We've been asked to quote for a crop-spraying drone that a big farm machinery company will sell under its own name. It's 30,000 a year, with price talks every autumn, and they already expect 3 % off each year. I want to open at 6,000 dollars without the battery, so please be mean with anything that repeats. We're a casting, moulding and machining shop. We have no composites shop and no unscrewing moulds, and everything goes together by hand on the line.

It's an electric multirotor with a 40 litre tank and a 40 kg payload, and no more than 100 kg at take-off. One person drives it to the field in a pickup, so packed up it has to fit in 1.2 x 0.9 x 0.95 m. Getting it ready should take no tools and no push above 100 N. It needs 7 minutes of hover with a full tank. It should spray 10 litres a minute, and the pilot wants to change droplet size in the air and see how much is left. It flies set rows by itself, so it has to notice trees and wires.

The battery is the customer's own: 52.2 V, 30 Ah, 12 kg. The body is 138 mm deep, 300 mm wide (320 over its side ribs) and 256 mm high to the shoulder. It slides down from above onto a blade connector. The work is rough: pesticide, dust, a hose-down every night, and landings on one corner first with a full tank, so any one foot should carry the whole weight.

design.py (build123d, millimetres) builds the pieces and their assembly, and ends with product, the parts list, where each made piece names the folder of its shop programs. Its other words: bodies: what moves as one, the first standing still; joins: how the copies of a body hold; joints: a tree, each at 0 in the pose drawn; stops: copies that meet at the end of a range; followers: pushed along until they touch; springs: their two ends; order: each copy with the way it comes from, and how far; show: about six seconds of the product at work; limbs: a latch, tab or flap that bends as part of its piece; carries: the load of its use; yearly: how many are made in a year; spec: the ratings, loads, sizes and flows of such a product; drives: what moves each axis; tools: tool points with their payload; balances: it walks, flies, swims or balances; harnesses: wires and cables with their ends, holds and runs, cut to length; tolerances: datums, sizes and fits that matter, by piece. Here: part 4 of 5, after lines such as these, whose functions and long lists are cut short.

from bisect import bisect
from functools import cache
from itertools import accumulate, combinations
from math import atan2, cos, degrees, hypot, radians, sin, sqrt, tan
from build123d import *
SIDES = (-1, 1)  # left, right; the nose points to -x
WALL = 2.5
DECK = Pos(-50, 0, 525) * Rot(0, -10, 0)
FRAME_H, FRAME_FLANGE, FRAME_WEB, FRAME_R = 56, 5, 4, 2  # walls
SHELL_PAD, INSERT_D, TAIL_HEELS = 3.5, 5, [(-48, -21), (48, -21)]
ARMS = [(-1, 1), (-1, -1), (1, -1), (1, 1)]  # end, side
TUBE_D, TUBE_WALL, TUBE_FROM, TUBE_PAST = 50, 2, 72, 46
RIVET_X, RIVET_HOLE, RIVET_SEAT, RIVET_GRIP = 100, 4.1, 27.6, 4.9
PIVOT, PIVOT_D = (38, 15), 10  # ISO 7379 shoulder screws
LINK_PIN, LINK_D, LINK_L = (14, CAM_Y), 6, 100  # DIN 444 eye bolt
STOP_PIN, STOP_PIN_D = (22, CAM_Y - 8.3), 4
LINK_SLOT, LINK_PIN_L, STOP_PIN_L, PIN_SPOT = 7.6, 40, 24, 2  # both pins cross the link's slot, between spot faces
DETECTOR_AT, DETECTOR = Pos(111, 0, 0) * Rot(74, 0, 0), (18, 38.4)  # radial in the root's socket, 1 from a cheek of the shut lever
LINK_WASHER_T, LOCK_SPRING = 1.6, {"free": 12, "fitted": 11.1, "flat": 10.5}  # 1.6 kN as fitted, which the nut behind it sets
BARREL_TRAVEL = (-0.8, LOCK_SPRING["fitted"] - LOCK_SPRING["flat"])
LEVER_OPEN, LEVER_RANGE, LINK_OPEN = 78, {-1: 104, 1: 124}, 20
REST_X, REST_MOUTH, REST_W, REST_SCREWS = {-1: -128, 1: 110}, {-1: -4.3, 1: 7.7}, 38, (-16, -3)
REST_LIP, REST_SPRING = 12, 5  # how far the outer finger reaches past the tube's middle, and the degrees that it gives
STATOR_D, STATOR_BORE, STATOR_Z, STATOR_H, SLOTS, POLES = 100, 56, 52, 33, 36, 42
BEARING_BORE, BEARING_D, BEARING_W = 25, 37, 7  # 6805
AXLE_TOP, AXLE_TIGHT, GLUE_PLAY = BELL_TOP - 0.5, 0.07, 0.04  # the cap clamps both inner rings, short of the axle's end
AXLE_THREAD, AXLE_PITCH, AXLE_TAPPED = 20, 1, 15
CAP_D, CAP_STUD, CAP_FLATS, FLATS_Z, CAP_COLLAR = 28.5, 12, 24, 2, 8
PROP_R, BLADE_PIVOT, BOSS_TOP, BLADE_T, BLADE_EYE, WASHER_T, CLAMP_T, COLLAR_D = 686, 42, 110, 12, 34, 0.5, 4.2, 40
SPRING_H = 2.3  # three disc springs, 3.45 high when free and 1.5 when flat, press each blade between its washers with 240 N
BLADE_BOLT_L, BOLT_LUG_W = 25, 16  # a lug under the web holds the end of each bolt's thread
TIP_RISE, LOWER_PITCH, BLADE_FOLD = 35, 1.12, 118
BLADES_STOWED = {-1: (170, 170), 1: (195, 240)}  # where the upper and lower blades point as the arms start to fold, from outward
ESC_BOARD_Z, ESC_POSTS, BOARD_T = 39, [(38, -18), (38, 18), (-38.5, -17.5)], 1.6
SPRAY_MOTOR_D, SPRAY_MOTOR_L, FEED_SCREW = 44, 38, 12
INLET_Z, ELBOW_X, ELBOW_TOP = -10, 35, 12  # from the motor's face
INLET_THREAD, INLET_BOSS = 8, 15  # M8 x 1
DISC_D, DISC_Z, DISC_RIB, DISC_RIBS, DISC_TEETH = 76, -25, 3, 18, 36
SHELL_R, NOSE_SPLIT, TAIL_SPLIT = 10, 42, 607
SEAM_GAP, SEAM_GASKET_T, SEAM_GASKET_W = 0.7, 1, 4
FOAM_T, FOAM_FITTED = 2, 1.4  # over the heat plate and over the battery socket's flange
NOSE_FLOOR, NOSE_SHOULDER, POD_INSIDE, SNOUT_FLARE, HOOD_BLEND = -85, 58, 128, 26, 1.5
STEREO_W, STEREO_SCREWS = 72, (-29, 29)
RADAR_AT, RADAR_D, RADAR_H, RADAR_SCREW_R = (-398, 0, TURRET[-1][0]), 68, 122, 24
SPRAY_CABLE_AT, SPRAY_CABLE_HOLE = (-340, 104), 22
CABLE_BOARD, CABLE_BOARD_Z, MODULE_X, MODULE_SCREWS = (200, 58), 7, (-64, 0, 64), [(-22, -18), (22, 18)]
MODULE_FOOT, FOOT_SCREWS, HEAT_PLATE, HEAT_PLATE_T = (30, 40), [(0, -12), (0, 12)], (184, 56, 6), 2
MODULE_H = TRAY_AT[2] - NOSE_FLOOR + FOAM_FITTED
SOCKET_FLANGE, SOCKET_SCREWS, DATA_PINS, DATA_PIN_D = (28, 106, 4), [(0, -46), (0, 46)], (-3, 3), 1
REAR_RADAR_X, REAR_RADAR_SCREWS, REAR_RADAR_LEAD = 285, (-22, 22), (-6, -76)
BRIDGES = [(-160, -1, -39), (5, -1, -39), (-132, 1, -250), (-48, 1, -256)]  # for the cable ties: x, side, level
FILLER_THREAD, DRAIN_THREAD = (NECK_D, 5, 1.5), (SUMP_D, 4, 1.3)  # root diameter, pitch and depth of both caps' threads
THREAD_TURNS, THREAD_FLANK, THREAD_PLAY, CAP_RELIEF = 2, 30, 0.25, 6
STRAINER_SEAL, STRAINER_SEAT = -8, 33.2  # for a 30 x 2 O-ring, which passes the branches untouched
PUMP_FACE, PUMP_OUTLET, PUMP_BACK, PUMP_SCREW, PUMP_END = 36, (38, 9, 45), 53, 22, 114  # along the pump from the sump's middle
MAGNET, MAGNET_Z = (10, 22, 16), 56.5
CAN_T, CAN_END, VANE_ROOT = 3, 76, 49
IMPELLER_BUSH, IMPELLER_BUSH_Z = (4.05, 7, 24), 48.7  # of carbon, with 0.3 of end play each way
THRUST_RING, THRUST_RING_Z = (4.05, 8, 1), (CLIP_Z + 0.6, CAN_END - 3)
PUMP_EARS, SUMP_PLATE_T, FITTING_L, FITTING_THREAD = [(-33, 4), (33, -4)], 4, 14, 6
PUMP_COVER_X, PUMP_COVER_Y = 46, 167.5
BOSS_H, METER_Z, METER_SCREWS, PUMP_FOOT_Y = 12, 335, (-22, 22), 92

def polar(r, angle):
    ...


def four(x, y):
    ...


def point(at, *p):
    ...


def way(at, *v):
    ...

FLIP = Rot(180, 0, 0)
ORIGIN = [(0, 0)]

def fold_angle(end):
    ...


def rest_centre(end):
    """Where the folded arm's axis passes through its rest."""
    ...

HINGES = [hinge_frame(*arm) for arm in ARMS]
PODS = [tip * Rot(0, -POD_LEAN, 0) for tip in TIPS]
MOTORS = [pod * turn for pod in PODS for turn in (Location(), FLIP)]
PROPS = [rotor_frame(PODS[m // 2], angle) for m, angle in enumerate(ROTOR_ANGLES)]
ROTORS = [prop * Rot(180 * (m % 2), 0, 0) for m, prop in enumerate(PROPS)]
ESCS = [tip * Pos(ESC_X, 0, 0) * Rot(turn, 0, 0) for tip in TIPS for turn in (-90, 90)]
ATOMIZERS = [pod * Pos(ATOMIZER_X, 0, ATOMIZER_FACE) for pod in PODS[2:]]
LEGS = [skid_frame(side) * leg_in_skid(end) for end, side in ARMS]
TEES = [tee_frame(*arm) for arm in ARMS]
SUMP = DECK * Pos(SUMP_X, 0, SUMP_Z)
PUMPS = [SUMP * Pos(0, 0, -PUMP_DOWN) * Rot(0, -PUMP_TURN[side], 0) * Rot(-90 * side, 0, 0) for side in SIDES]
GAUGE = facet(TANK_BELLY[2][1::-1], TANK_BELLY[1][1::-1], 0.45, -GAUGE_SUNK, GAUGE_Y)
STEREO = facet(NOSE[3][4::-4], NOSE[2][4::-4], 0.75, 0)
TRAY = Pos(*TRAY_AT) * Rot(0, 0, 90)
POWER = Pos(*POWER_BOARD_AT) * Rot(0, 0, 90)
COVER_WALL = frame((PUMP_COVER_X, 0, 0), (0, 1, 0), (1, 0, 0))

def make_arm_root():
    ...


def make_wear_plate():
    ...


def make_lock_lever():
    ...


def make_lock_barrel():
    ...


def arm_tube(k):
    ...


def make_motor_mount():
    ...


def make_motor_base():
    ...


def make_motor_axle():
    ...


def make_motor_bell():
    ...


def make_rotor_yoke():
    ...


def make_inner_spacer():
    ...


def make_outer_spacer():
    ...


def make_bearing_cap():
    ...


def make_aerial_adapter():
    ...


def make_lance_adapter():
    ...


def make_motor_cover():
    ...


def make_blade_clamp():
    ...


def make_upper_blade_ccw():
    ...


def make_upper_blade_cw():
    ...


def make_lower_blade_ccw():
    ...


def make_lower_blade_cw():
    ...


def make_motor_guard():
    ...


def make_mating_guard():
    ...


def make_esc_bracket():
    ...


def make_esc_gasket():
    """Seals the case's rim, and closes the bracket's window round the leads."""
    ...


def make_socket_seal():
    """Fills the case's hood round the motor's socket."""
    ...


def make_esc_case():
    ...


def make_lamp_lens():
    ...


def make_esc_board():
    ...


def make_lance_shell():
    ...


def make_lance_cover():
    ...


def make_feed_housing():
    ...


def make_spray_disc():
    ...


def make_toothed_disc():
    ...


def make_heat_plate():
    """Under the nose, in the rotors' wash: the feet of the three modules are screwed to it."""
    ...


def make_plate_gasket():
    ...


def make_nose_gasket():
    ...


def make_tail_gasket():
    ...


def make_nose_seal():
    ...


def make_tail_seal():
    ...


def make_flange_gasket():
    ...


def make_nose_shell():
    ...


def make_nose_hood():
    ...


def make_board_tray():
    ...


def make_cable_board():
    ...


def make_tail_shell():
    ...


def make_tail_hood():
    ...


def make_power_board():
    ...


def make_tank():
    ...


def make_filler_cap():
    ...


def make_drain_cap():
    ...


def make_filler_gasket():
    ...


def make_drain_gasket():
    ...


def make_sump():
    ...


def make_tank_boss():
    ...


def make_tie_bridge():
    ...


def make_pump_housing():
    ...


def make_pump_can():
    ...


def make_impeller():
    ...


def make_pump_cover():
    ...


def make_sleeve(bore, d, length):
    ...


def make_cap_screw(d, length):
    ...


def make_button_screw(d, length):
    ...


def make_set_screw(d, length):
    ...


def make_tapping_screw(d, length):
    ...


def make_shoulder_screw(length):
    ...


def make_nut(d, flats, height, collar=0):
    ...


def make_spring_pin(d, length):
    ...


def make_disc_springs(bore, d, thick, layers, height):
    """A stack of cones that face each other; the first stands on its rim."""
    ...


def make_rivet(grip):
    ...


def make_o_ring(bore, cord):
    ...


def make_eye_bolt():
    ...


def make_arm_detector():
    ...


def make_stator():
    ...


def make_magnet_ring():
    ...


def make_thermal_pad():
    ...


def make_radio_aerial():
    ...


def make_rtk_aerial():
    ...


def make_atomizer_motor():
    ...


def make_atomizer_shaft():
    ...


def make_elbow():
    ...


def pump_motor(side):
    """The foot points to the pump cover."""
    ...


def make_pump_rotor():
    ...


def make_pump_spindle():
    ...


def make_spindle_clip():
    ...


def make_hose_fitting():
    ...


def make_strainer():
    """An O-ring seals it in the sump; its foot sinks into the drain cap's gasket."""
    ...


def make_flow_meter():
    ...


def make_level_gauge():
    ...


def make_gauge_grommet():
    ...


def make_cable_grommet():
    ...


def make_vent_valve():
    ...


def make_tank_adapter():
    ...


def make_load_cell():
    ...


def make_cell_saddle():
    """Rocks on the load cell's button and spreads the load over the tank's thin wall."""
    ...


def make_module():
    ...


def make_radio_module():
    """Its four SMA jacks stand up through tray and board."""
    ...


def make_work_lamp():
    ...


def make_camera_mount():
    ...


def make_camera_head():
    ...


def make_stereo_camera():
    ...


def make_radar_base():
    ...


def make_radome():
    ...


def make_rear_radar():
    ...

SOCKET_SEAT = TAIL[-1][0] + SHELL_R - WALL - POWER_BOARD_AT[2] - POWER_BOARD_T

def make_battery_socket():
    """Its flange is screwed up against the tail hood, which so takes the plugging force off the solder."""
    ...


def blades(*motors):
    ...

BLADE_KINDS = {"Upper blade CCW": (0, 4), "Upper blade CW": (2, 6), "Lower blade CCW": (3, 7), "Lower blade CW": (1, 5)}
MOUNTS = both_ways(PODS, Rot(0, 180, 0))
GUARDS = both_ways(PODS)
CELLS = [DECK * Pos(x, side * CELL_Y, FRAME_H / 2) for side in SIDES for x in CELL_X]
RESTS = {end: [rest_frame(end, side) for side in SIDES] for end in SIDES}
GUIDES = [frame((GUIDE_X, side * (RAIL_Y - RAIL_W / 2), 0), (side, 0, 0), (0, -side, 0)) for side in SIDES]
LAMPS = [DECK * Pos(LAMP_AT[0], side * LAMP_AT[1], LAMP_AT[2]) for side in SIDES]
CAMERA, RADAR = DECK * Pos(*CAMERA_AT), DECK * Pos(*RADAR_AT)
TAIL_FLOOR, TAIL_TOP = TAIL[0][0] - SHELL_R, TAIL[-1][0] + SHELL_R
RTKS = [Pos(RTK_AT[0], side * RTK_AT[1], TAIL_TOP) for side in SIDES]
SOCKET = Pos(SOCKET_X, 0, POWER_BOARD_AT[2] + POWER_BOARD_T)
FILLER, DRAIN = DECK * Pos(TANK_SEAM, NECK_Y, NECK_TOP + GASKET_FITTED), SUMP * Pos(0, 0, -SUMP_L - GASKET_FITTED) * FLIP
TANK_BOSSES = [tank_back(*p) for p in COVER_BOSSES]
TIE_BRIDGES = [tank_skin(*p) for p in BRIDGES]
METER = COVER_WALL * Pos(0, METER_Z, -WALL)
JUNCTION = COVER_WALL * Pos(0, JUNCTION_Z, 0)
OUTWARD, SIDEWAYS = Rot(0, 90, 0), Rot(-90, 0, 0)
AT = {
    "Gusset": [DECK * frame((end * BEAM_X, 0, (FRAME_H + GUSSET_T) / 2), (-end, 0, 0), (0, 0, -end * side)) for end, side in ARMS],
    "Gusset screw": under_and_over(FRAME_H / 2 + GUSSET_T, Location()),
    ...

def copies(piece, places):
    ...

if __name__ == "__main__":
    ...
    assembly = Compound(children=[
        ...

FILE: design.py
        *copies(make_wear_plate(), AT["Wear plate"]),  # Wear plate
        *copies(make_button_screw(3, 8), AT["Wear plate screw"]),  # Wear plate screw
        *copies(make_arm_detector(), AT["Arm detector"]),  # Arm detector
        *copies(make_spring_pin(LINK_D, LINK_PIN_L), AT["Link pin"]),  # Link pin
        *copies(make_spring_pin(STOP_PIN_D, STOP_PIN_L), AT["Stop pin"]),  # Stop pin
        *copies(make_nut(LINK_D, 10, 5.2, 7), AT["Link nut"]),  # Link nut
        *copies(make_eye_bolt(), AT["Lock link"]),  # Lock link
        *copies(make_lock_barrel(), AT["Lock barrel"]),  # Lock barrel
        *copies(make_nut(LINK_D, 10, 3.2), AT["Stop nut"]),  # Stop nut
        *copies(make_sleeve(6.4, 12, LINK_WASHER_T), AT["Link washer"]),  # Link washer
        *copies(make_disc_springs(6.2, 12.5, 2.1, 5, LOCK_SPRING["fitted"]), AT["Lock spring"]),  # Lock spring
        *copies(make_lock_lever(), AT["Lock lever"]),  # Lock lever
        *copies(make_arm_root(), HINGES),  # Arm root
        HINGES[0] * arm_tube(0),  # Arm tube M1-1
        HINGES[1] * arm_tube(1),  # Arm tube M2-1
        HINGES[2] * arm_tube(2),  # Arm tube M3-1
        HINGES[3] * arm_tube(3),  # Arm tube M4-1
        *copies(make_rivet(RIVET_GRIP), AT["Rivet"]),  # Rivet
        *copies(make_motor_mount(), MOUNTS),  # Motor mount
        *copies(make_cap_screw(5, 25), AT["Mount screw"]),  # Mount screw
        *copies(make_motor_base(), MOTORS),  # Motor base
        *copies(make_cap_screw(5, 16), AT["Motor screw"]),  # Motor screw
        *copies(make_motor_axle(), MOTORS),  # Motor axle
        *copies(make_stator(), MOTORS),  # Stator
        *copies(make_magnet_ring(), ROTORS),  # Magnet ring
        *copies(make_sleeve(BEARING_BORE, 28.8, BEARING_W), AT["Inner ring"]),  # Inner ring
        *copies(make_sleeve(29.3, BEARING_D, BEARING_W), AT["Outer ring"]),  # Outer ring
        *copies(make_inner_spacer(), AT["Inner spacer"]),  # Inner spacer
        *copies(make_outer_spacer(), AT["Outer spacer"]),  # Outer spacer
        *copies(make_motor_bell(), ROTORS),  # Motor bell
        *copies(make_rotor_yoke(), ROTORS),  # Rotor yoke
        *copies(make_bearing_cap(), AT["Bearing cap"]),  # Bearing cap
        *copies(make_aerial_adapter(), AT["Aerial adapter"]),  # Aerial adapter
        *copies(make_lance_adapter(), AT["Lance adapter"]),  # Lance adapter
        *copies(make_motor_cover(), ROTORS),  # Motor cover
        *copies(make_button_screw(3, 6), AT["Cover screw"]),  # Cover screw
        *copies(make_upper_blade_ccw(), blades(*BLADE_KINDS["Upper blade CCW"])),  # Upper blade CCW
        *copies(make_upper_blade_cw(), blades(*BLADE_KINDS["Upper blade CW"])),  # Upper blade CW
        *copies(make_lower_blade_ccw(), blades(*BLADE_KINDS["Lower blade CCW"])),  # Lower blade CCW
        *copies(make_lower_blade_cw(), blades(*BLADE_KINDS["Lower blade CW"])),  # Lower blade CW
        *copies(make_sleeve(10.2, 28, WASHER_T), AT["Inner blade washer"]),  # Inner blade washer
        *copies(make_sleeve(10.2, 28, WASHER_T), AT["Outer blade washer"]),  # Outer blade washer
        *copies(make_sleeve(10.2, 28, WASHER_T), AT["Spring seat"]),  # Spring seat
        *copies(make_disc_springs(10.2, 20, 0.5, 3, SPRING_H), AT["Blade spring"]),  # Blade spring
        *copies(make_blade_clamp(), ROTORS),  # Blade clamp
        *copies(make_shoulder_screw(BLADE_BOLT_L), AT["Blade bolt"]),  # Blade bolt
        *copies(make_motor_guard(), PODS),  # Motor guard
        *copies(make_mating_guard(), PODS),  # Mating guard
        *copies(make_button_screw(4, 10), AT["Guard screw"]),  # Guard screw
        *copies(make_esc_bracket(), ESCS),  # ESC bracket
        *copies(make_tapping_screw(3.5, 13), AT["ESC clamp screw"]),  # ESC clamp screw
        *copies(make_esc_board(), AT["ESC board"]),  # ESC board
        *copies(make_esc_gasket(), AT["ESC gasket"]),  # ESC gasket
        *copies(make_socket_seal(), AT["Socket seal"]),  # Socket seal
        *copies(make_tapping_screw(2.9, 9.5), AT["ESC board screw"]),  # ESC board screw
        *copies(make_thermal_pad(), ESCS),  # Thermal pad
        *copies(make_esc_case(), ESCS),  # ESC case
        *copies(make_tapping_screw(2.9, 32), AT["ESC case screw"]),  # ESC case screw
        *copies(make_lamp_lens(), ESCS[:4]),  # Red lens
        *copies(make_lamp_lens(), ESCS[4:]),  # Green lens
        *copies(make_radio_aerial(), AT["Radio aerial"]),  # Radio aerial
        *copies(make_set_screw(4, 6), AT["Aerial screw"]),  # Aerial screw
        *copies(make_lance_shell(), PODS[2:]),  # Lance shell
        *copies(make_lance_cover(), PODS[2:]),  # Lance cover
        *copies(make_tapping_screw(2.9, 16), AT["Lance screw"]),  # Lance screw
        *copies(make_atomizer_motor(), ATOMIZERS),  # Atomizer motor
        *copies(make_atomizer_shaft(), ATOMIZERS),  # Atomizer shaft
        *copies(make_feed_housing(), ATOMIZERS),  # Feed housing
        *copies(make_button_screw(3, 8), AT["Feed screw"]),  # Feed screw
        *copies(make_elbow(), ATOMIZERS),  # Inlet elbow
        *copies(make_spray_disc(), ATOMIZERS),  # Spray disc
        *copies(make_toothed_disc(), ATOMIZERS),  # Toothed disc
        *copies(make_button_screw(3, 10), AT["Disc screw"]),  # Disc screw
        DECK * make_nose_shell(),  # Nose shell-1
        DECK * make_nose_hood(),  # Nose hood-1
        *copies(make_cap_screw(4, 10), AT["Shell screw"]),  # Shell screw
        *copies(make_sleeve(4, INSERT_D, -4), AT["Shell insert"]),  # Shell insert
        *copies(make_nose_seal(), AT["Nose seal"]),  # Nose seal
        *copies(make_tail_seal(), AT["Tail seal"]),  # Tail seal
        DECK * Pos(0, 0, NOSE_SPLIT + SEAM_GAP - SEAM_GASKET_T) * make_nose_gasket(),  # Nose gasket-1
        Pos(0, 0, TAIL_SPLIT - SEAM_GASKET_T) * make_tail_gasket(),  # Tail gasket-1
        DECK * TRAY * Pos(0, 0, -MODULE_H - HEAT_PLATE_T) * make_heat_plate(),  # Heat plate-1
        DECK * TRAY * Pos(0, 0, -MODULE_H) * make_plate_gasket(),  # Plate gasket-1
        *copies(make_button_screw(3, 8), AT["Plate screw"]),  # Plate screw
        *copies(make_button_screw(4, 12), AT["Stay screw"]),  # Stay screw
        DECK * Pos(*SPRAY_CABLE_AT, NOSE_FLOOR) * make_cable_grommet(),  # Cable grommet-1
        *copies(make_tapping_screw(3.5, 13), AT["Nose screw"]),  # Nose screw
        DECK * TRAY * make_board_tray(),  # Board tray-1
        *copies(make_tapping_screw(3.5, 13), AT["Tray screw"]),  # Tray screw
        DECK * TRAY * Pos(0, 0, CABLE_BOARD_Z) * make_cable_board(),  # Cable board-1
        *copies(make_tapping_screw(2.9, 8), AT["Cable board screw"]),  # Cable board screw
        DECK * TRAY * Pos(MODULE_X[0], 0, 0) * make_module(),  # Avionics module-1
        DECK * TRAY * Pos(MODULE_X[1], 0, 0) * make_radio_module(),  # Radio module-1
        DECK * TRAY * Pos(MODULE_X[2], 0, 0) * make_module(),  # Spray module-1
        *copies(make_button_screw(3, 8), AT["Module screw"]),  # Module screw
        *copies(make_work_lamp(), LAMPS),  # Work lamp
        *copies(make_tapping_screw(3.5, 13), AT["Lamp screw"]),  # Lamp screw
        CAMERA * make_camera_mount(),  # Camera mount-1
        CAMERA * make_camera_head(),  # Camera head-1
        *copies(make_tapping_screw(2.9, 9.5), AT["Camera screw"]),  # Camera screw
        DECK * STEREO * make_stereo_camera(),  # Stereo camera-1
        *copies(make_button_screw(4, 8), AT["Stereo screw"]),  # Stereo screw
        RADAR * make_radar_base(),  # Radar base-1
        RADAR * make_radome(),  # Radome-1
        *copies(make_button_screw(4, 10), AT["Radar screw"]),  # Radar screw
        Location() * make_tail_shell(),  # Tail shell-1
        Location() * make_tail_hood(),  # Tail hood-1
        *copies(make_tapping_screw(3.5, 13), AT["Tail screw"]),  # Tail screw
        POWER * make_power_board(),  # Power board-1
        *copies(make_tapping_screw(2.9, 9.5), AT["Power board screw"]),  # Power board screw
        SOCKET * make_battery_socket(),  # Battery socket-1
        SOCKET * Pos(0, 0, SOCKET_SEAT - FOAM_FITTED) * make_flange_gasket(),  # Flange gasket-1
        *copies(make_button_screw(4, 8), AT["Socket screw"]),  # Socket screw
        Pos(REAR_RADAR_X, 0, TAIL_FLOOR) * make_rear_radar(),  # Rear radar-1
        *copies(make_button_screw(4, 10), AT["Rear radar screw"]),  # Rear radar screw
        *copies(make_rtk_aerial(), RTKS),  # RTK aerial
        *copies(make_nut(12, 18, 6), AT["Aerial nut"]),  # Aerial nut
        *copies(make_load_cell(), CELLS),  # Load cell
        *copies(make_cell_saddle(), AT["Cell saddle"]),  # Cell saddle
        *copies(make_cap_screw(4, 10), AT["Cell screw"]),  # Cell screw
        DECK * make_tank(),  # Tank-1
        FILLER * FLIP * make_filler_gasket(),  # Filler gasket-1
        FILLER * make_filler_cap(),  # Filler cap-1
        FILLER * Pos(0, 0, WALL) * make_vent_valve(),  # Vent valve-1
        SUMP * make_sump(),  # Sump-1
        SUMP * make_strainer(),  # Strainer-1
        SUMP * Pos(0, 0, STRAINER_SEAL) * make_o_ring(30, 2),  # Strainer seal-1
        DRAIN * FLIP * make_drain_gasket(),  # Drain gasket-1
        DRAIN * make_drain_cap(),  # Drain cap-1
        *copies(make_tank_boss(), TANK_BOSSES),  # Tank boss
        *copies(make_tie_bridge(), TIE_BRIDGES),  # Tie bridge
        *copies(make_tapping_screw(3.5, 13), AT["Boss screw"]),  # Boss screw
        *copies(make_pump_housing(), PUMPS),  # Pump housing
        *copies(make_pump_can(), PUMPS),  # Pump can
        *copies(make_impeller(), PUMPS),  # Impeller
        *copies(make_sleeve(*MAGNET), AT["Impeller magnet"]),  # Impeller magnet
        *copies(make_pump_spindle(), PUMPS),  # Pump spindle
        *copies(make_sleeve(*IMPELLER_BUSH), AT["Impeller bush"]),  # Impeller bush
        *copies(make_sleeve(*THRUST_RING), AT["Thrust ring"]),  # Thrust ring
        *copies(make_spindle_clip(), PUMPS),  # Spindle clip
        *copies(make_hose_fitting(), AT["Hose fitting"]),  # Hose fitting
        *copies(make_cap_screw(4, 20), AT["Sump bolt"]),  # Sump bolt
        *copies(make_nut(4, 7, 3.2, 5), AT["Sump nut"]),  # Sump nut
        *copies(make_o_ring(20, 2), AT["Inlet seal"]),  # Inlet seal
        *copies(make_o_ring(47, 1.5), AT["Pump seal"]),  # Pump seal
        PUMPS[0] * pump_motor(-1),  # Left pump motor-1
        PUMPS[1] * pump_motor(1),  # Right pump motor-1
        *copies(make_pump_rotor(), PUMPS),  # Pump rotor
        *copies(make_cap_screw(4, 25), AT["Pump screw"]),  # Pump screw
        Location() * make_pump_cover(),  # Pump cover-1
        *copies(make_button_screw(4, 10), AT["Pump foot screw"]),  # Pump foot screw
        METER * make_flow_meter(),  # Flow meter-1
        *copies(make_button_screw(4, 10), AT["Meter screw"]),  # Meter screw
        DECK * GAUGE * make_gauge_grommet(),  # Gauge grommet-1
        DECK * GAUGE * make_level_gauge(),  # Level gauge-1
        JUNCTION * make_tank_adapter(),  # Tank adapter-1
        *copies(make_button_screw(4, 10), AT["Adapter screw"]),  # Adapter screw
    ])


# Pieces

BLACK, DARK, SLATE, GREY, NATURAL = "#26262a plastic", "#4a484e plastic", "#5e5c5e plastic", "#77777a plastic", "#ddd6c4 plastic"
PAINTED, STAINLESS = "#2a2a2e paint", "stainless steel"
MOTOR_KIT = "frameless outrunner motor 100 x 33, 48 rpm/V, 52 V, 4000 W peak"
ATOMIZER_MOTOR = "sealed brushless motor with driver, 52 V 220 W, 14000 rpm"
PUMP_MOTOR = "brushless pump motor with driver and magnetic coupling, 52 V 120 W, IP67"
LOAD_CELL = "load cell 50 kg with self-aligning saddle, IP67"
PILOT_CAMERA = "pilot camera with tilt servo, 12 V 3 W"
MAIN_RADAR = "omnidirectional phased-array radar 15 V 12 W"


def made(folder, material, finish, **more):
    return {"folder": folder, "material": material, "finish": finish, **more}


def foam(folder):
    return made(folder, "foam", "black rubber")  # closed-cell EPDM


def bought(name, finish=STAINLESS, grams=None, **more):
    return {"bought": name, "finish": finish, **({"grams": grams} if grams else {}), **more}


def thread(male, d, pitch, start, end, at=(0, 0)):
    return {"male": male, "d": d, "pitch": pitch, "from": [*at, start], "to": [*at, end]}


def tappings(d, places, start, end):
    return [thread(False, d, {3: 0.5, 4: 0.7}[d], start, end, p) for p in places]


def pump_threads(pump):
    foot = way(pump.inverse(), 1, 0, 0)
    mouth = Vector(0, 0, PUMP_FOOT_Y) + foot * (PUMP_COVER_X - WALL - pump.position.X)
    return tappings(4, four(PUMP_SCREW, PUMP_SCREW), PUMP_BACK + CAN_T, PUMP_BACK + CAN_T + 10) + [{"male": False, "d": 4, "pitch": 0.7,
            "from": mouth, "to": mouth - foot * 10}]


CAP_THREAD = thread(True, AXLE_THREAD, AXLE_PITCH, -2, -CAP_STUD)
MODULE_THREADS = tappings(3, MODULE_SCREWS, 0, -8) + tappings(3, FOOT_SCREWS, -MODULE_H, 8 - MODULE_H)

# Machine screws, studs and axle caps have a locking patch, and the O-rings are of FKM
PIECES = {
    "Left rail": made("left_rail", "aluminium 6061-T6", PAINTED),
    "Right rail": made("right_rail", "aluminium 6061-T6", PAINTED),
    "Front cross tube": made("front_cross_tube", "aluminium 6061-T6", PAINTED),
    "Rear cross tube": made("rear_cross_tube", "aluminium 6061-T6", PAINTED),
    "Gusset": made("gusset", "aluminium 5052-H32", PAINTED),
    "Gusset screw": bought("ISO7380 M5x8"),
    "Tank buffer": bought("rubber buffer 15 x 8 with M4 stud", "black rubber", 3, material="rubber EPDM",
                          threads=[thread(True, 4, 0.7, 0, -FRAME_WEB)]),
    "Front arm rest": made("front_arm_rest", "PA6-GF30", BLACK),
    "Rear arm rest": made("rear_arm_rest", "PA6-GF30", BLACK),
    "Rest screw": bought("ISO7380 M4x8"),
    "Battery guide": made("battery_guide", "PA6-GF30", DARK),
    "Guide screw": bought("ISO7380 M4x8"),
    "Battery": bought("flight battery 14S 52.2 V 30 Ah with protection, thermistor, CAN port and power switch", DARK, 12000),
    "Gear bracket M1": made("gear_bracket_m1", "aluminium A380", PAINTED),
    "Gear bracket M2": made("gear_bracket_m2", "aluminium A380", PAINTED),
    "Gear bracket M3": made("gear_bracket_m3", "aluminium A380", PAINTED),
    "Gear bracket M4": made("gear_bracket_m4", "aluminium A380", PAINTED),
    "Bracket screw": bought("ISO4762 M5x10"),
    "Shear pin": bought("ISO 8752 slotted pin 6 x 10", STAINLESS, 1.4),
    "Skid": made("skid", "aluminium 6063-T6", PAINTED),
    "Leg bolt": bought("ISO4762 M5x45"),
    "Leg nut": bought("ISO7040 M5"),
    "Cross bar": made("cross_bar", "aluminium 6063-T6", PAINTED),
    "Tee clamp A": made("tee_clamp_a", "PA6-GF30", BLACK),
    "Tee clamp B": made("tee_clamp_b", "PA6-GF30", BLACK),
    "Tee bolt": bought("ISO7380 M4x40"),
    "Tee nut": bought("ISO10511 M4"),
    "Hinge seat": made("hinge_seat", "aluminium A356", PAINTED),
    "Hinge shim": made("hinge_shim", "PET", BLACK),
    "Hinge bolt": bought("ISO 7379 shoulder screw 10 x 12 M8, 12.9, zinc flake", "zinc steel", 22, threads=[thread(True, 8, 1.25, -12, -25)]),
    "Pivot bush": made("pivot_bush", "stainless steel 303", STAINLESS),
    "Pivot nut": made("pivot_nut", "stainless steel 303", STAINLESS),
    "Wear plate": made("wear_plate", "stainless spring steel 301", STAINLESS),
    "Wear plate screw": bought("ISO7380 M3x8"),
    "Arm detector": bought("inductive proximity sensor M5, 1.5 mm range on all metals, 12 V, IP67", STAINLESS, 2,
                           threads=[thread(True, 5, 0.5, *DETECTOR)]),
    "Link pin": bought("ISO 8752 slotted pin 6 x 40", STAINLESS, 5.7),
    "Stop pin": bought("ISO 8752 slotted pin 4 x 24", STAINLESS, 1.5),
    "Link nut": bought("ISO7040 M6"),
    "Lock link": bought("DIN 444 LB eye bolt M6 x 100, 8.8", "zinc steel", 26,
                        threads=[{"male": True, "d": LINK_D, "pitch": 1, "from": [14, 0, 0], "to": [LINK_L, 0, 0]}]),
    "Lock barrel": made("lock_barrel", "alloy steel 42CrMo4", "zinc steel"),
    "Stop nut": bought("ISO4035 M6"),
    "Link washer": bought("ISO7089 M6"),
    "Lock spring": bought("DIN 2093 disc springs 12.5 x 6.2 x 0.7, five sets of three", STAINLESS, 7.5),
    "Lock lever": made("lock_lever", "aluminium A380", PAINTED),
    "Arm root": made("arm_root", "aluminium A380", PAINTED),
    "Arm tube M1": bought("carbon fibre tube 50 x 46, cut and drilled for arm 1", BLACK, 325),
    "Arm tube M2": bought("carbon fibre tube 50 x 46, cut and drilled for arm 2", BLACK, 325),
    "Arm tube M3": bought("carbon fibre tube 50 x 46, cut and drilled for arm 3", BLACK, 310),
    "Arm tube M4": bought("carbon fibre tube 50 x 46, cut and drilled for arm 4", BLACK, 310),
    "Rivet": bought("RIVET 4x4.9"),  # a blind rivet, set from outside
    "Motor mount": made("motor_mount", "aluminium A380", PAINTED),
    "Mount screw": bought("ISO4762 M5x25"),
    "Motor base": made("motor_base", "aluminium A380", PAINTED),
    "Motor screw": bought("ISO4762 M5x16"),
    "Motor axle": made("motor_axle", "aluminium 7075-T6", "aluminium",
                       threads=[thread(False, AXLE_THREAD, AXLE_PITCH, AXLE_TOP, AXLE_TOP - AXLE_TAPPED)]),
    "Stator": bought(MOTOR_KIT, "copper", 680),
    "Magnet ring": bought(MOTOR_KIT, "nickel", 190),
    "Inner ring": bought("BEARING 6805"),
    "Outer ring": bought("BEARING 6805"),
    "Inner spacer": made("inner_spacer", "aluminium 6061-T6", "aluminium"),
    "Outer spacer": made("outer_spacer", "aluminium 6061-T6", "aluminium"),
    "Motor bell": made("motor_bell", "aluminium A380", PAINTED),
    "Rotor yoke": made("rotor_yoke", "mild steel S235", PAINTED),
    "Bearing cap": made("bearing_cap", "aluminium 6061-T6", PAINTED, threads=[CAP_THREAD]),
    "Aerial adapter": made("aerial_adapter", "aluminium 6061-T6", PAINTED, threads=[CAP_THREAD]),
    "Lance adapter": made("lance_adapter", "aluminium 6061-T6", PAINTED, threads=[CAP_THREAD]),
    "Motor cover": made("motor_cover", "PA6-GF30", BLACK),
    "Cover screw": bought("ISO7380 M3x6"),
    "Upper blade CCW": made("upper_blade_ccw", "PA6-GF30", BLACK),
    "Upper blade CW": made("upper_blade_cw", "PA6-GF30", BLACK),
    "Lower blade CCW": made("lower_blade_ccw", "PA6-GF30", BLACK),
    "Lower blade CW": made("lower_blade_cw", "PA6-GF30", BLACK),
    "Inner blade washer": bought("PTFE friction washer 10 x 28 x 0.5, inner", BLACK, 0.6, material="PTFE"),
    "Outer blade washer": bought("PTFE friction washer 10 x 28 x 0.5, outer", BLACK, 0.6, material="PTFE"),
    "Spring seat": bought("stainless shim washer 10 x 28 x 0.5", STAINLESS, 2.1),
    "Blade spring": bought("DIN 2093 disc springs 20 x 10.2 x 0.5, three in series", STAINLESS, 2.7),
    "Blade clamp": made("blade_clamp", "aluminium A380", PAINTED),
    "Blade bolt": bought(f"ISO 7379 shoulder screw 10 x {BLADE_BOLT_L} M8, 12.9, zinc flake", "zinc steel", 29,
                         threads=[thread(True, 8, 1.25, -BLADE_BOLT_L, -BLADE_BOLT_L - 13)]),
    "Motor guard": made("motor_guard", "PP", BLACK),
    "Mating guard": made("mating_guard", "PP", BLACK),
    "Guard screw": bought("ISO7380 M4x10"),
    "ESC bracket": made("esc_bracket", "PA6-GF30 V0", BLACK),
    "ESC clamp screw": bought("TAPPING 3.5x13"),
    "ESC board": made("esc_board", "FR4", BLACK),
    "ESC gasket": foam("esc_gasket"),
    "Socket seal": foam("socket_seal"),
    "ESC board screw": bought("TAPPING 2.9x9.5"),
    "Thermal pad": made("thermal_pad", "silicone", "grey rubber"),
    "ESC case": made("esc_case", "aluminium A380", PAINTED),
    "ESC case screw": bought("TAPPING 2.9x32"),
    "Red lens": made("lamp_lens", "PC", "#e8281e plastic"),
    "Green lens": made("lamp_lens", "PC", "#14d278 plastic"),
    "Radio aerial": bought("rod aerial 2.4 and 5.8 GHz with SMA socket and 12 mm spigot", BLACK, 35),
    "Aerial screw": bought("ISO4026 M4x6"),
    "Lance shell": made("lance_shell", "PA6-GF30", BLACK),
    "Lance cover": made("lance_cover", "PA6-GF30", BLACK),
    "Lance screw": bought("TAPPING 2.9x16"),

    "Atomizer motor": bought(ATOMIZER_MOTOR, PAINTED, 160, threads=tappings(3, [(0, s * FEED_SCREW) for s in SIDES], 0, 7)),
    "Atomizer shaft": bought(ATOMIZER_MOTOR, STAINLESS, 7, threads=tappings(3, ORIGIN, DISC_Z - 3, DISC_Z + 5)),
    "Feed housing": made("feed_housing", "PP-GF30", BLACK),
    "Feed screw": bought("ISO7380 M3x8"),
    "Inlet elbow": bought("swivel elbow M8 x 1 for 8 mm hose, with spring anti-drip check", BLACK, 6,
                          threads=[{"male": True, "d": INLET_THREAD, "pitch": 1, "from": [20, 0, INLET_Z], "to": [10, 0, INLET_Z]}]),
    "Spray disc": made("spray_disc", "acetal (POM)", BLACK),
    "Toothed disc": made("toothed_disc", "acetal (POM)", BLACK),
    "Disc screw": bought("ISO7380 M3x10"),
    "Nose shell": made("nose_shell", "PC-ABS", SLATE),
    "Nose hood": made("nose_hood", "PC-ABS", SLATE),
    "Shell screw": bought("ISO4762 M4x10"),
    "Shell insert": bought("INSERT M4x4", "brass"),
    "Nose seal": foam("nose_seal"),
    "Tail seal": foam("tail_seal"),
    "Nose gasket": foam("nose_gasket"),
    "Tail gasket": foam("tail_gasket"),
    "Heat plate": made("heat_plate", "aluminium 5052-H32", "#5e5c5e paint"),
    "Plate gasket": foam("plate_gasket"),
    "Plate screw": bought("ISO7380 M3x8"),
    "Stay screw": bought("ISO7380 M4x12"),
    "Cable grommet": bought("slit top-hat grommet 6 x 22, EPDM", "black rubber", 3, material="rubber EPDM"),
    "Nose screw": bought("TAPPING 3.5x13"),
    "Board tray": made("board_tray", "PC-ABS V0", BLACK),
    "Tray screw": bought("TAPPING 3.5x13"),
    "Cable board": made("cable_board", "FR4", BLACK),
    "Cable board screw": bought("TAPPING 2.9x8"),
    "Radio module": bought("radio and RTK receiver module 12 V 6 W", "aluminium", 95, threads=MODULE_THREADS),
    "Avionics module": bought("flight controller with IMU and barometer 12 V 10 W", "aluminium", 120, threads=MODULE_THREADS),
    "Spray module": bought("spray controller module 12 V 3 W", "aluminium", 90, threads=MODULE_THREADS),
    "Module screw": bought("ISO7380 M3x8"),
    "Work lamp": bought("LED work lamp 15 V 6 W, IP67", BLACK, 50),
    "Lamp screw": bought("TAPPING 3.5x13"),
    "Camera mount": bought(PILOT_CAMERA, BLACK, 30),
    "Camera head": bought(PILOT_CAMERA, BLACK, 18),
    "Camera screw": bought("TAPPING 2.9x9.5"),
    "Stereo camera": bought("stereo vision camera 12 V 2 W", DARK, 45, threads=tappings(4, [(x, 0) for x in STEREO_SCREWS], 0, 7)),
    "Stereo screw": bought("ISO7380 M4x8"),
    "Radar base": bought(MAIN_RADAR, DARK, 170, threads=tappings(4, [polar(RADAR_SCREW_R, 120 * k) for k in range(3)], 0, 10)),
    "Radome": bought(MAIN_RADAR, GREY, 160),
    "Radar screw": bought("ISO7380 M4x10"),
    "Tail shell": made("tail_shell", "PC-ABS V0", SLATE),
    "Tail hood": made("tail_hood", "PC-ABS V0", SLATE),
    "Tail screw": bought("TAPPING 3.5x13"),
    "Power board": made("power_board", "FR4", BLACK),
    "Power board screw": bought("TAPPING 2.9x9.5"),
    "Battery socket": bought("sealed blade battery connector with flange and CAN contacts, 60 V 300 A, 600 A for 10 s", BLACK, 180,
                             threads=tappings(4, SOCKET_SCREWS, SOCKET_SEAT, SOCKET_SEAT - 7)),
    "Flange gasket": foam("flange_gasket"),
    "Socket screw": bought("ISO7380 M4x8"),
    "Rear radar": bought("backward and downward radar 15 V 4 W", GREY, 130,
                         threads=tappings(4, [(0, y) for y in REAR_RADAR_SCREWS], 0, -10)),
    "Rear radar screw": bought("ISO7380 M4x10"),
    "RTK aerial": bought("helical GNSS aerial with SMA socket", GREY, 35, threads=[thread(True, 12, 1, 0, -10)]),
    "Aerial nut": bought("ISO4035 M12x1"),
    "Load cell": bought(LOAD_CELL, PAINTED, 45),
    "Cell saddle": bought(LOAD_CELL, PAINTED, 9),
    "Cell screw": bought("ISO4762 M4x10"),
    "Tank": made("tank", "HDPE", NATURAL),
    "Tie bridge": made("tie_bridge", "HDPE", NATURAL),
    "Filler gasket": made("filler_gasket", "rubber FKM", "black rubber"),
    "Filler cap": made("filler_cap", "PP", GREY),
    "Vent valve": bought("press-in tank vent valve 12 mm, EPDM", "black rubber", 3, material="rubber EPDM"),
    "Sump": made("sump", "HDPE", BLACK),
    "Strainer": bought("strainer cartridge 31 x 64, 50 mesh", STAINLESS, 15),
    "Strainer seal": bought("ORING 30x2"),
    "Drain gasket": made("drain_gasket", "rubber FKM", "black rubber"),
    "Drain cap": made("drain_cap", "PP", BLACK),
    "Tank boss": made("tank_boss", "HDPE", NATURAL),
    "Boss screw": bought("TAPPING 3.5x13"),
    "Pump housing": made("pump_housing", "PP-GF30", BLACK),
    "Pump can": made("pump_can", "PP-GF30", BLACK),
    "Impeller": made("impeller", "PPS-GF40", BLACK),
    "Impeller magnet": bought("sealed ring magnet 22 x 10 x 16, six poles", BLACK, 30),
    "Pump spindle": bought("ceramic pump spindle 4 x 36, grooved", "white plastic", 2),
    "Impeller bush": bought("carbon pump bush 4 x 7 x 24", BLACK, 1.1),
    "Thrust ring": bought("ceramic thrust washer 4 x 8 x 1", "white plastic", 0.15),
    "Spindle clip": bought("DIN 6799 retaining clip 3.2, A4", STAINLESS, 0.1, flexible=True),
    "Hose fitting": bought("push-in fitting M8 x 1 for 8 mm hose, with seal", BLACK, 4, threads=[thread(True, INLET_THREAD, 1, 0, -FITTING_THREAD)]),
    "Sump bolt": bought("ISO4762 M4x20"),
    "Sump nut": bought("ISO10511 M4"),
    "Inlet seal": bought("ORING 20x2"),
    "Pump seal": bought("ORING 47x1.5"),
    "Left pump motor": bought(PUMP_MOTOR, PAINTED, 330, threads=pump_threads(PUMPS[0])),
    "Right pump motor": bought(PUMP_MOTOR, PAINTED, 330, threads=pump_threads(PUMPS[1])),
    "Pump rotor": bought(PUMP_MOTOR, "steel", 110),
    "Pump screw": bought("ISO4762 M4x25"),
    "Pump cover": made("pump_cover", "PP", DARK),
    "Pump foot screw": bought("ISO7380 M4x10"),
    "Flow meter": bought("two-channel electromagnetic flow meter 12 V, push-in ports for 8 mm hose", BLACK, 170,
                         threads=tappings(4, [(y, 0) for y in METER_SCREWS], 0, -10)),
    "Meter screw": bought("ISO7380 M4x10"),
    "Gauge grommet": bought("top-hat grommet 12 x 16, EPDM", "black rubber", 1, material="rubber EPDM"),
    "Level gauge": bought("single-point liquid level sensor, 12 V", BLACK, 18),
    "Tank adapter": bought("sealed junction module for pumps and tank sensors, 60 V, with a 4 A fuse for each pump", DARK, 80,
                           threads=tappings(4, [(y, 0) for y in METER_SCREWS], 0, 10)),
    "Adapter screw": bought("ISO7380 M4x10"),
}


# Bodies, joins and joints

def nth(name, k, each=1):
    """The copies of a piece that belong to the k-th unit."""
    return [f"{name}-{k * each + n + 1}" for n in range(each)]


def one(name, k):
    return f"{name}-{k + 1}"


def tube(k):
    return f"Arm tube M{k + 1}-1"


def axle_cap(m):
    return one("Bearing cap", m // 2) if m % 2 == 0 else one("Aerial adapter" if m < 4 else "Lance adapter", m // 2 % 2)


def blade_copies(m):
    return next(nth(name, motors.index(m), 2) for name, motors in BLADE_KINDS.items() if m in motors)


def rotor(m):
    return f"{('upper', 'lower')[m % 2]} rotor {m // 2 + 1}"


def blade_joint(m, b):
    return f"{('upper', 'lower')[m % 2]} blade {m // 2 + 1}{'ab'[b]}"


def hinge(name, parent, at, **more):
    return {"name": name, "type": "hinge", "on": parent, "moves": name, "at": at.position, "axis": way(at, 0, 0, 1), **more}


def unit(k, counts):
    return [copy for name, each in counts.items() for copy in nth(name, k, each)]


def stowed(k):
    """An arm unlocked, with its blades laid together."""
    pose = {f"lock lever {k + 1}": -LEVER_OPEN, f"lock link {k + 1}": -LINK_OPEN}
    for m in (2 * k, 2 * k + 1):
        hub = way(PODS[k].inverse() * PROPS[m], 1, 0, 0)
        pose[rotor(m)] = round(ARMS[k][1] * BLADES_STOWED[ARMS[k][0]][m % 2] - 90 - degrees(atan2(hub.Y, hub.X))) % 360
        pose |= {blade_joint(m, 0): 90, blade_joint(m, 1): -90}
    return pose


ON_ARM = {"Arm root": 1, "Pivot nut": 2, "Pivot bush": 2, "Hinge bolt": 2, "Wear plate": 1, "Wear plate screw": 2, "Arm detector": 1,
          "Rivet": 2, "Motor mount": 2, "Mount screw": 4, "Motor base": 2, "Motor screw": 8, "Motor axle": 2, "Stator": 2,
          "Inner ring": 4, "Inner spacer": 2,
          "Motor guard": 1, "Mating guard": 1, "Guard screw": 4, "ESC bracket": 2, "ESC clamp screw": 2, "ESC board": 2,
          "ESC board screw": 2 * len(ESC_POSTS), "Thermal pad": 2,
          "ESC gasket": 2, "Socket seal": 2, "ESC case": 2, "ESC case screw": 8}
ON_FRONT_ARM = {"Red lens": 2, "Radio aerial": 1, "Aerial screw": 1}
ON_REAR_ARM = {"Green lens": 2, "Lance shell": 1, "Lance cover": 1, "Lance screw": 4, "Atomizer motor": 1, "Feed housing": 1,
               "Feed screw": 2, "Inlet elbow": 1}
ON_ROTOR = {"Motor bell": 1, "Rotor yoke": 1, "Magnet ring": 1, "Outer ring": 2, "Outer spacer": 1, "Motor cover": 1, "Cover screw": 4,
            "Inner blade washer": 2, "Outer blade washer": 2, "Spring seat": 2, "Blade spring": 2, "Blade clamp": 1, "Blade bolt": 2}
LENSES = nth("Red lens", 0, 4) + nth("Green lens", 0, 4)
PUMP_MOTORS = ["Left pump motor-1", "Right pump motor-1"]
BEAMS = {-1: "Front cross tube-1", 1: "Rear cross tube-1"}

BODIES = {"frame": ["Left rail-1"], "camera": ["Camera head-1"]}
JOINTS = [hinge("camera", "frame", CAMERA * SIDEWAYS, range=[-80, 20])]
DRIVES = [{"joint": "camera", "by": ["Camera mount-1", "Camera head-1"], "rated": 0.03, "peak": 0.05, "speed": 90}]
STOPS, SPRINGS, FOLLOWERS, LIMBS = [], [], [], []
# Where rubber or foam is "pressed", it is stretched on or squeezed in by hand; shims, housing gaskets and thermal pads are self-adhesive
JOINS = [
    ["Battery socket-1", "Power board-1", "solder"], ["Cable grommet-1", "Nose shell-1", "press"], ["Gauge grommet-1", "Tank-1", "press"],
    ["Level gauge-1", "Gauge grommet-1", "press"],
    ["Strainer seal-1", "Strainer-1", "press"], ["Strainer seal-1", "Sump-1", "press"],
    *[[insert, f"{name} shell-1", "press"] for n, name in enumerate(("Nose", "Tail")) for insert in nth("Shell insert", n, 4)],
    *[[seal, BEAMS[end], "glue"] for end, name in ((-1, "Nose seal"), (1, "Tail seal")) for seal in nth(name, 0, 2)],
    ["Nose gasket-1", "Nose hood-1", "glue"], ["Tail gasket-1", "Tail hood-1", "glue"], ["Plate gasket-1", "Heat plate-1", "glue"],
    ["Flange gasket-1", "Battery socket-1", "glue"],
    *[["Battery-1", guide, "snap"] for guide in nth("Battery guide", 0, 2)],
    *[["Tank-1", saddle, "rests"] for saddle in nth("Cell saddle", 0, 4)],
    *[[fitting, "Tank-1", "weld"] for fitting in ["Sump-1", *nth("Tank boss", 0, 4), *nth("Tie bridge", 0, len(BRIDGES))]],  # hot-plate welds
]

for name, at, size, carried in (("Filler", FILLER, FILLER_THREAD, ["Vent valve-1"]), ("Drain", DRAIN, DRAIN_THREAD, [])):
    joint, cap, gasket = f"{name.lower()} cap", f"{name} cap-1", f"{name} gasket-1"
    BODIES[joint] = [cap, gasket, *carried]
    JOINTS.append(hinge(joint, "frame", at, type="screw", pitch=size[1], range=[0, 360 * (THREAD_TURNS + 1)], comes_out=True))
    JOINS += [[copy, cap, "press"] for copy in (gasket, *carried)]

for k, (end, side) in enumerate(ARMS):
    arm, link, barrel, lever = (f"{name} {k + 1}" for name in ("arm", "lock link", "lock barrel", "lock lever"))
    root, seat, cam = one("Arm root", k), one("Hinge seat", k), [one("Lock lever", k), one("Wear plate", k)]
    BODIES[arm] = [tube(k), axle_cap(2 * k), axle_cap(2 * k + 1), *unit(k, ON_ARM), *unit(k % 2, ON_FRONT_ARM if end < 0 else ON_REAR_ARM)]
    BODIES[link] = unit(k, {"Lock link": 1, "Stop nut": 1, "Lock spring": 1, "Link nut": 1})
    BODIES[barrel], BODIES[lever] = unit(k, {"Lock barrel": 1, "Link washer": 1}), [one("Lock lever", k)]
    FOLLOWERS.append({"joint": barrel, "between": cam, "toward": -1})
    SPRINGS.append({"copy": one("Lock spring", k), "from": [barrel, AT["Lock spring"][k].position], "to": [link, AT["Link nut"][k].position]})
    first = stowed(k) if end < 0 else stowed(3 - k) | {f"arm {4 - k}": fold_angle(-1)} | stowed(k)  # the front arms fold first
    JOINTS += [hinge(arm, "frame", HINGES[k] * Pos(*PIVOT), range=[0, fold_angle(end)], after=first, holds_by=cam),
               hinge(link, "frame", AT["Lock link"][k], range=[-LINK_OPEN, 0], after={lever: -LEVER_OPEN}, holds_by="hand"),
               hinge(barrel, link, AT["Lock barrel"][k] * OUTWARD, type="slide", range=BARREL_TRAVEL),
               hinge(lever, barrel, AT["Lock lever"][k], range=[-LEVER_RANGE[end], 0], holds_by=cam)]
    STOPS += [{"joint": arm, "at": 0, "between": [root, seat]}, {"joint": lever, "at": 0, "between": [one("Lock lever", k), tube(k)]},
              {"joint": link, "at": -LINK_OPEN, "between": [one("Lock link", k), one("Stop pin", k)]},
              {"joint": arm, "at": fold_angle(end), "between": [tube(k), one("Front arm rest" if end < 0 else "Rear arm rest", side > 0)]}]
    JOINS += [[seat, BEAMS[end], "weld"], [tube(k), root, "glue"],  # TIG fillet; epoxy
              [one("Link pin", k), seat, "press"], [one("Stop pin", k), seat, "press"],
              *[[shim, seat, "glue"] for shim in nth("Hinge shim", k, 2)],
              *[[nut, root, "press"] for nut in nth("Pivot nut", k, 2)],
              *[[pin, f"Gear bracket M{k + 1}-1", "press"] for pin in nth("Shear pin", k, 2)],
              *[[half, tube(k), "clamp"] for half in nth("Motor mount", k, 2) + nth("ESC bracket", k, 2)]]

for k, (end, side) in enumerate(ARMS):
    finger, rest, (x, y, _) = f"rest finger {k + 1}", one("Front arm rest" if end < 0 else "Rear arm rest", side > 0), rest_centre(end)
    LIMBS.append({"name": finger, "of": rest, "box": [[x - 32, y + 2, -REST_W], [x + 32, y + 32, REST_W]],
                  "at": point(RESTS[end][side > 0], x - TUBE_D / 2 - 2.5, y + 2, 0), "axis": way(RESTS[end][side > 0], 0, 0, 1),
                  "range": [0, REST_SPRING]})
    FOLLOWERS.append({"joint": finger, "between": [finger, tube(k)], "toward": -1})

for m in range(8):
    BODIES[rotor(m)] = unit(m, ON_ROTOR)
    JOINTS.append(hinge(rotor(m), f"arm {m // 2 + 1}", PROPS[m] * Pos(0, 0, (STATOR_Z + STATOR_H / 2) * (-1) ** m)))
    DRIVES.append({"joint": rotor(m), "by": [one("Stator", m), one("Magnet ring", m)],
                   "rated": 8, "peak": 15, "speed": 15000})  # 0.2 N m an ampere, 77 A peak
    for b, (copy, at) in enumerate(zip(blade_copies(m), blades(m))):
        BODIES[blade_joint(m, b)] = [copy]
        JOINTS.append(hinge(blade_joint(m, b), rotor(m), at, range=[-BLADE_FOLD, BLADE_FOLD],
                            holds_by=[one("Outer blade washer", 2 * m + b), copy]))
    JOINS += [[one(a, m), one(b, m), how] for a, b, how in (("Motor axle", "Motor base", "press"), ("Stator", "Motor base", "glue"),
                                                            ("Rotor yoke", "Motor bell", "glue"), ("ESC gasket", "ESC bracket", "glue"),
                                                            ("Socket seal", "ESC case", "glue"),
                                                            ("Magnet ring", "Rotor yoke", "glue"), ("Thermal pad", "ESC case", "glue"))]
    JOINS += [[LENSES[m], one("ESC case", m), "glue"], *[[outer, one("Motor bell", m), "press"] for outer in nth("Outer ring", m, 2)]]

for k, hand in enumerate(("left", "right")):
    BODIES[f"{hand} atomizer"] = unit(k, {"Atomizer shaft": 1, "Spray disc": 1, "Toothed disc": 1, "Disc screw": 1})
    BODIES[f"{hand} pump"] = unit(k, {"Pump rotor": 1, "Impeller": 1, "Impeller magnet": 1, "Impeller bush": 1})  # they turn in step through the can
    JOINTS += [hinge(f"{hand} atomizer", f"arm {k + 3}", ATOMIZERS[k]), hinge(f"{hand} pump", "frame", PUMPS[k] * Pos(0, 0, CAN_END))]
    DRIVES += [{"joint": f"{hand} atomizer", "by": [one("Atomizer motor", k), one("Atomizer shaft", k)], "rated": 0.13, "peak": 0.25,
                "speed": 84000},
               {"joint": f"{hand} pump", "by": [PUMP_MOTORS[k], one("Pump rotor", k)], "rated": 0.14, "peak": 0.25, "speed": 42000}]
    JOINS += [[one(a, k), one(b, k), how] for a, b, how in (
        ("Toothed disc", "Spray disc", "weld"),  # ultrasonic
        ("Pump can", "Pump spindle", "overmould"), ("Impeller", "Impeller magnet", "overmould"),
        ("Impeller magnet", "Pump rotor", "magnet"), ("Impeller bush", "Impeller", "press"), ("Spindle clip", "Pump spindle", "snap"),
        ("Lance shell", "Lance adapter", "clamp"), ("Lance cover", "Lance adapter", "clamp"),
        ("Lance shell", "Atomizer motor", "clamp"), ("Lance cover", "Atomizer motor", "clamp"))]


# Order of assembly

def put(names, at=None, travel=40, toward=(0, 0, 1)):
    """One step: the copies come from a direction given in the frame at."""
    step = {"put": names if isinstance(names, list) else [names]}
    return step if at is None else step | {"from": way(at, *toward), "travel": travel}


def drive(name, k=0, each=None, travel=30):
    """The steps for copies that go in along their own axes."""
    each, steps = each or len(AT[name]), {}
    for copy, at in zip(nth(name, k, each), AT[name][k * each:]):
        steps.setdefault(tuple(round(v, 3) + 0 for v in way(at, 0, 0, 1)), put([], at, travel))["put"].append(copy)
    return list(steps.values())


def group(name, steps, at=None, travel=40, toward=(0, 0, 1)):
    return [{"group": name, "steps": steps}, put("@" + name, at, travel, toward)]


ALONG, BELOW, BESIDE = (1, 0, 0), (0, 0, -1), (0, 1, 0)


def beam_steps(end):
    return [put(BEAMS[end]), *[put(one("Hinge seat", k), HINGES[k], 20, ALONG) for k, arm in enumerate(ARMS) if arm[0] == end]]


def skid_steps(side):
    steps = [put(one("Skid", side > 0))]
    for k in (k for k, arm in enumerate(ARMS) if arm[1] == side):
        steps += [put(f"Gear bracket M{k + 1}-1", LEGS[k], 60), *drive("Leg bolt", k, 1, 50), *drive("Leg nut", k, 1, 15)]
    return group(f"skid {(side > 0) + 1}", steps, DECK, 80, BELOW)


def bar_steps(n):
    steps = [put(one("Cross bar", n), AT["Cross bar"][n])]
    for k in (2 * n, 2 * n + 1):
        steps += [put(one("Tee clamp A", k), TEES[k]), put(one("Tee clamp B", k), TEES[k], 40, BELOW), *drive("Tee bolt", k, 2, 45),
                  *drive("Tee nut", k, 2)]
    return steps


def motor_steps(m):
    at = MOTORS[m]
    bearing = lambda n: put([one("Inner ring", 2 * m + n), one("Outer ring", 2 * m + n)], at, 60)
    bell = [put(one("Motor bell", m)), put(one("Rotor yoke", m), at, 60, BELOW), put(one("Magnet ring", m), at, 50, BELOW),
            bearing(0), put([one("Inner spacer", m), one("Outer spacer", m)], at, 60), bearing(1)]
    motor = [put(one("Motor base", m)), put(one("Motor axle", m), at, 80, BELOW), put(one("Stator", m), at, 60),
             *group(f"bell {m + 1}", bell, at, 60), put(axle_cap(m), at)]
    return [*group(f"motor {m + 1}", motor, at), *drive("Motor screw", m, 4, 90), put(one("Motor cover", m), at, 70),
            *drive("Cover screw", m, 4)]


def arm_steps(k):
    at, pair = HINGES[k], (2 * k, 2 * k + 1)
    arm = [put(one("Arm root", k)),
           *[{"put": [one("Pivot nut", m)], "path": [way(AT["Pivot nut"][m], *BELOW) * 10, way(at, *BESIDE) * 40]} for m in pair],
           *drive("Wear plate", k, 1, 60), *drive("Wear plate screw", k, 2, 60),
           put(tube(k), at, 60, ALONG), *drive("Rivet", k, 2), *drive("Arm detector", k, 1),
           *[put(one("Motor mount", m), MOUNTS[m], 50) for m in pair], *drive("Mount screw", k, 4, 50),
           *[put(one("ESC bracket", m), ESCS[m]) for m in pair], *drive("ESC clamp screw", k, 2, 50),
           *drive("ESC gasket", k, 2),
           *[step for m in pair for step in group(f"ESC {m + 1}", [put(one("ESC board", m)), *drive("Socket seal", m, 1)], ESCS[m])],
           *drive("ESC board screw", k, 2 * len(ESC_POSTS)), *motor_steps(pair[0]), *motor_steps(pair[1])]
    lock = [put(one("Lock lever", k)), put(one("Lock barrel", k), at),
            *[put(one(name, k), at, 20, BESIDE) for name in ("Link washer", "Lock spring", "Link nut")],
            *group(f"link {k + 1}", [put(one("Lock link", k)), *drive("Stop nut", k, 1, 45)], at, 50, (-1, 0, 0))]
    return [put(nth("Hinge shim", k, 2), at, 70, ALONG), *group(f"arm {k + 1}", arm, at, 80, ALONG),
            *drive("Pivot bush", k, 2), *drive("Hinge bolt", k, 2), *group(f"lock {k + 1}", lock, at, 25, (0, -1, 0)),
            put([one("Link pin", k), one("Stop pin", k)], at, 80, (0, 0, way(at, 0, 0, 1).Z))]


def pump_steps(k):
    # Magnet and spindle are moulded in, and take a step here only to be listed
    at = PUMPS[k]
    impeller = [put(one("Impeller", k)), put(one("Impeller magnet", k), at), put(one("Impeller bush", k), at)]
    pump = [put([PUMP_MOTORS[k], one("Pump rotor", k)]), put(one("Pump can", k), at, 40, BELOW), put(one("Pump spindle", k), at, 40, BELOW),
            put(one("Thrust ring", 2 * k + 1), at, 40, BELOW), *group(f"impeller {k + 1}", impeller, at, 40, BELOW),
            put(one("Thrust ring", 2 * k), at, 40, BELOW),
            {"put": [one("Spindle clip", k)], "path": [way(at, *ALONG) * 3, way(at, *BELOW) * 20]},
            put(one("Pump seal", k), at, 40, BELOW), put(one("Pump housing", k), at, 40, BELOW), *drive("Pump screw", k, 4),
            *drive("Hose fitting", k, 1)]
    nuts = [{"put": [nut], "path": [way(at, *BELOW) * 9, way(SUMP, end, 0, 0) * 70]} for nut, end in zip(nth("Sump nut", k, 2), SIDES)]
    return [*group(f"pump {k + 1}", pump, at), *drive("Sump bolt", k, 2), *nuts]


def cap_steps(name, at, size, *more):
    aside, fit = group(f"{name.lower()} cap", [put(f"{name} cap-1"), put(f"{name} gasket-1", at, 30, BELOW), *more], at, 30)
    return [aside, fit | {"lead": size[1], "at": at.position}]


def propeller_steps(m):
    at = MOTORS[m]
    return [*drive("Inner blade washer", m, 2), put(blade_copies(m), at, 20), *drive("Outer blade washer", m, 2),
            *drive("Spring seat", m, 2), *drive("Blade spring", m, 2), put(one("Blade clamp", m), at, 70), *drive("Blade bolt", m, 2, 40)]


def atomizer_steps(k):
    at = ATOMIZERS[k]
    discs = [put(one("Spray disc", k)), put(one("Toothed disc", k), at)]
    head = [put([one("Atomizer motor", k), one("Atomizer shaft", k)]), put(one("Feed housing", k), at, 50, BELOW),
            *drive("Feed screw", k, 2),
            put(one("Inlet elbow", k), at, 30, ALONG), *group(f"discs {k + 1}", discs, at, 30, BELOW), *drive("Disc screw", k, 1)]
    return [put(one("Lance shell", k), at, 40, BESIDE), *group(f"atomizer {k + 1}", head, at, 60, (0, -1, 0))]


WORLD = Location()
MODULES = ["Radio module-1", "Avionics module-1", "Spray module-1"]
TANK_STEPS = [
    put("Tank-1"), put("Sump-1", DECK, 20, BELOW), *[put(one("Tank boss", n), at) for n, at in enumerate(TANK_BOSSES)],
    *[put(one("Tie bridge", n), at) for n, at in enumerate(TIE_BRIDGES)],
    put("Gauge grommet-1", DECK * GAUGE), put("Level gauge-1", DECK * GAUGE),
    *group("strainer", [put("Strainer-1"), put("Strainer seal-1", DECK, 15)], DECK, 80, BELOW),
    *drive("Inlet seal"), *pump_steps(0), *pump_steps(1), *cap_steps("Drain", DRAIN, DRAIN_THREAD),
    *group("pump cover", [put("Pump cover-1"), put("Flow meter-1", METER, 40, BELOW), *drive("Meter screw"),
                          put("Tank adapter-1", JUNCTION), *drive("Adapter screw")], COVER_WALL, 160),
    *drive("Boss screw", travel=50), *drive("Pump foot screw"),
    *cap_steps("Filler", FILLER, FILLER_THREAD, put("Vent valve-1", DECK))]
ORDER = [
    *group("front beam", beam_steps(-1)), put(["Left rail-1", "Right rail-1"], DECK, 60, ALONG),
    *group("rear beam", beam_steps(1), DECK, 60, ALONG),
    put(nth("Gusset", 0, 4), DECK), *drive("Gusset screw"), *skid_steps(-1), *skid_steps(1), *drive("Bracket screw"), *drive("Shear pin", travel=12),
    *bar_steps(0), *bar_steps(1),
    *[put(one(name, n), RESTS[end][n], 20, ALONG) for end, name in ((-1, "Front arm rest"), (1, "Rear arm rest")) for n in (0, 1)],
    *drive("Rest screw", travel=90),
    *[put(one("Battery guide", n), GUIDES[n]) for n in (0, 1)], *drive("Guide screw"), *drive("Tank buffer"),
    *[put([one("Load cell", n), one("Cell saddle", n)], DECK) for n in range(4)], *drive("Cell screw"),
    *[step for k in range(4) for step in arm_steps(k)],
    put(nth("Nose seal", 0, 2), DECK, 20, (-1, 0, 0)), put(nth("Tail seal", 0, 2), DECK, 20, ALONG),
    *group("nose", [put("Nose shell-1"), *drive("Shell insert", 0, 4), put("Cable grommet-1", DECK, 20, BELOW),
                    put("Stereo camera-1", DECK * STEREO), *drive("Stereo screw")], DECK, 200, (-1, 0, 0)),
    *group("tail", [put("Tail shell-1"), *drive("Shell insert", 1, 4), put("Rear radar-1", WORLD, 20, BELOW), *drive("Rear radar screw")],
           DECK, 150, ALONG),
    *drive("Shell screw", travel=60),
    *drive("Stay screw", 0, 2),
    *group("avionics", [put("Board tray-1"), put(MODULES, DECK, 20, BELOW), *drive("Module screw"),
                        put("Cable board-1", DECK), *drive("Cable board screw")], DECK, 120),
    *drive("Tray screw"), *group("heat plate", [put("Heat plate-1"), put("Plate gasket-1", DECK)], DECK, 20, BELOW), *drive("Plate screw"),
    put(nth("Work lamp", 0, 2), DECK, 80), *drive("Lamp screw"),
    {"put": ["Camera mount-1", "Camera head-1"], "path": [way(DECK, *ALONG) * 18, way(DECK, 0, 0, 1) * 90]}, *drive("Camera screw"),
    *group("power board", [put("Power board-1"), put("Battery socket-1", WORLD), put("Flange gasket-1", WORLD)], WORLD, 70),
    *drive("Power board screw"),
    *group("tank", TANK_STEPS, WORLD, 500), *[step for m in range(8) for step in propeller_steps(m)],
    *drive("Radio aerial"), *drive("Aerial screw"), *atomizer_steps(0), *atomizer_steps(1),
    *[put(one("Lance cover", k), ATOMIZERS[k], 40, (0, -1, 0)) for k in (0, 1)], *drive("Lance screw"),
    *[step for m, at in enumerate(ESCS)
      for step in group(f"ESC case {m + 1}", [put(one("ESC case", m)), put(LENSES[m], at), put(one("Thermal pad", m), at, 30, BELOW)], at)],
    *drive("ESC case screw", travel=45),
    *[put(one("Mating guard" if m % 2 else "Motor guard", m // 2), at, 70, BESIDE) for m, at in enumerate(GUARDS)],
    *drive("Guard screw", travel=45),
    *group("nose hood", [put("Nose hood-1"), put("Nose gasket-1", DECK, 20, BELOW), put(["Radar base-1", "Radome-1"], DECK),
                         *drive("Radar screw")], DECK),
    *drive("Nose screw", travel=150),
    *group("tail hood", [put("Tail hood-1"), put("Tail gasket-1", WORLD, 20, BELOW), put(nth("RTK aerial", 0, 2), WORLD),
                         *drive("Aerial nut")], WORLD, 70),
    *drive("Tail screw"), *drive("Stay screw", 1, 2), *drive("Socket screw"),
    put("Battery-1", WORLD, 400),
]


# Wiring
# VBAT   52.2 V from the battery, 220 A in a loaded hover: power board J0, then AS150 sockets J1 to J4, one for each arm (54 A, 154 A peak)
# VDISC  52.2 V, 4.2 A behind a 6.3 A fuse: power board J5 and J6, rear arm harnesses, drivers in the atomizers
# VPUMP  52.2 V, 4.6 A behind an 8 A fuse: left side harness, cable board, spray cable and tank adapter to the drivers in the pumps
# VFC    52.2 V, 0.5 A behind a 2 A fuse: left side harness to cable board U1 and U2; a diode lets VPUMP stand in for it
# VAUX   52.2 V, 0.8 A behind a 2 A fuse: left side harness to cable board U3 to U6
# +12VM  0.8 A from U1 to the flight controller, +12VT 0.8 A from U2 to radio and spray module; no cable carries them
# +15VF  0.8 A from U4 to the front radar, +15VR 0.3 A from U5 to the rear one, +15VL 0.8 A from U6 to the work lamps, which Q1 switches
# +12V   0.7 A from U3: cameras, tilt servo, lock detectors and, as +12VS behind a 0.5 A fuse, flow meter and gauge
# Each rotor's motor has its own sensorless ESC board: XT90 supply, CAN and PWM by the arm harness, phases by the motor's lead
# The battery reports charge, cells and heat on the CAN bus, by two contacts of J0
# The load cells go to the spray module. There are no brakes, fans or stop button: the battery's own switch and protection cut all drives

def port(board, ref):
    return {"board": board, "ref": ref, "keyed": "a numbered label"}


def plug(copy, by, at, place, out, row=None):
    return {"on": copy, "by": by, "at": point(at, *place), "out": way(at, *out)} | ({"row": way(at, *row)} if row else {})


def inline(mate, by, at, place, out, row):
    """One half of a plug pair between two harnesses."""
    return {"mates": mate, "by": by, "at": point(at, *place), "out": way(at, *out), "row": way(at, *row)}


def breakout(at, place, along):
    return {"at": point(at, *place), "along": way(at, *along)}


def taped(copy, at, place, along):
    return breakout(at, place, along) | {"by": "tape", "on": copy}


def tied(copy, at, place, along):
    return breakout(at, place, along) | {"tie": copy}
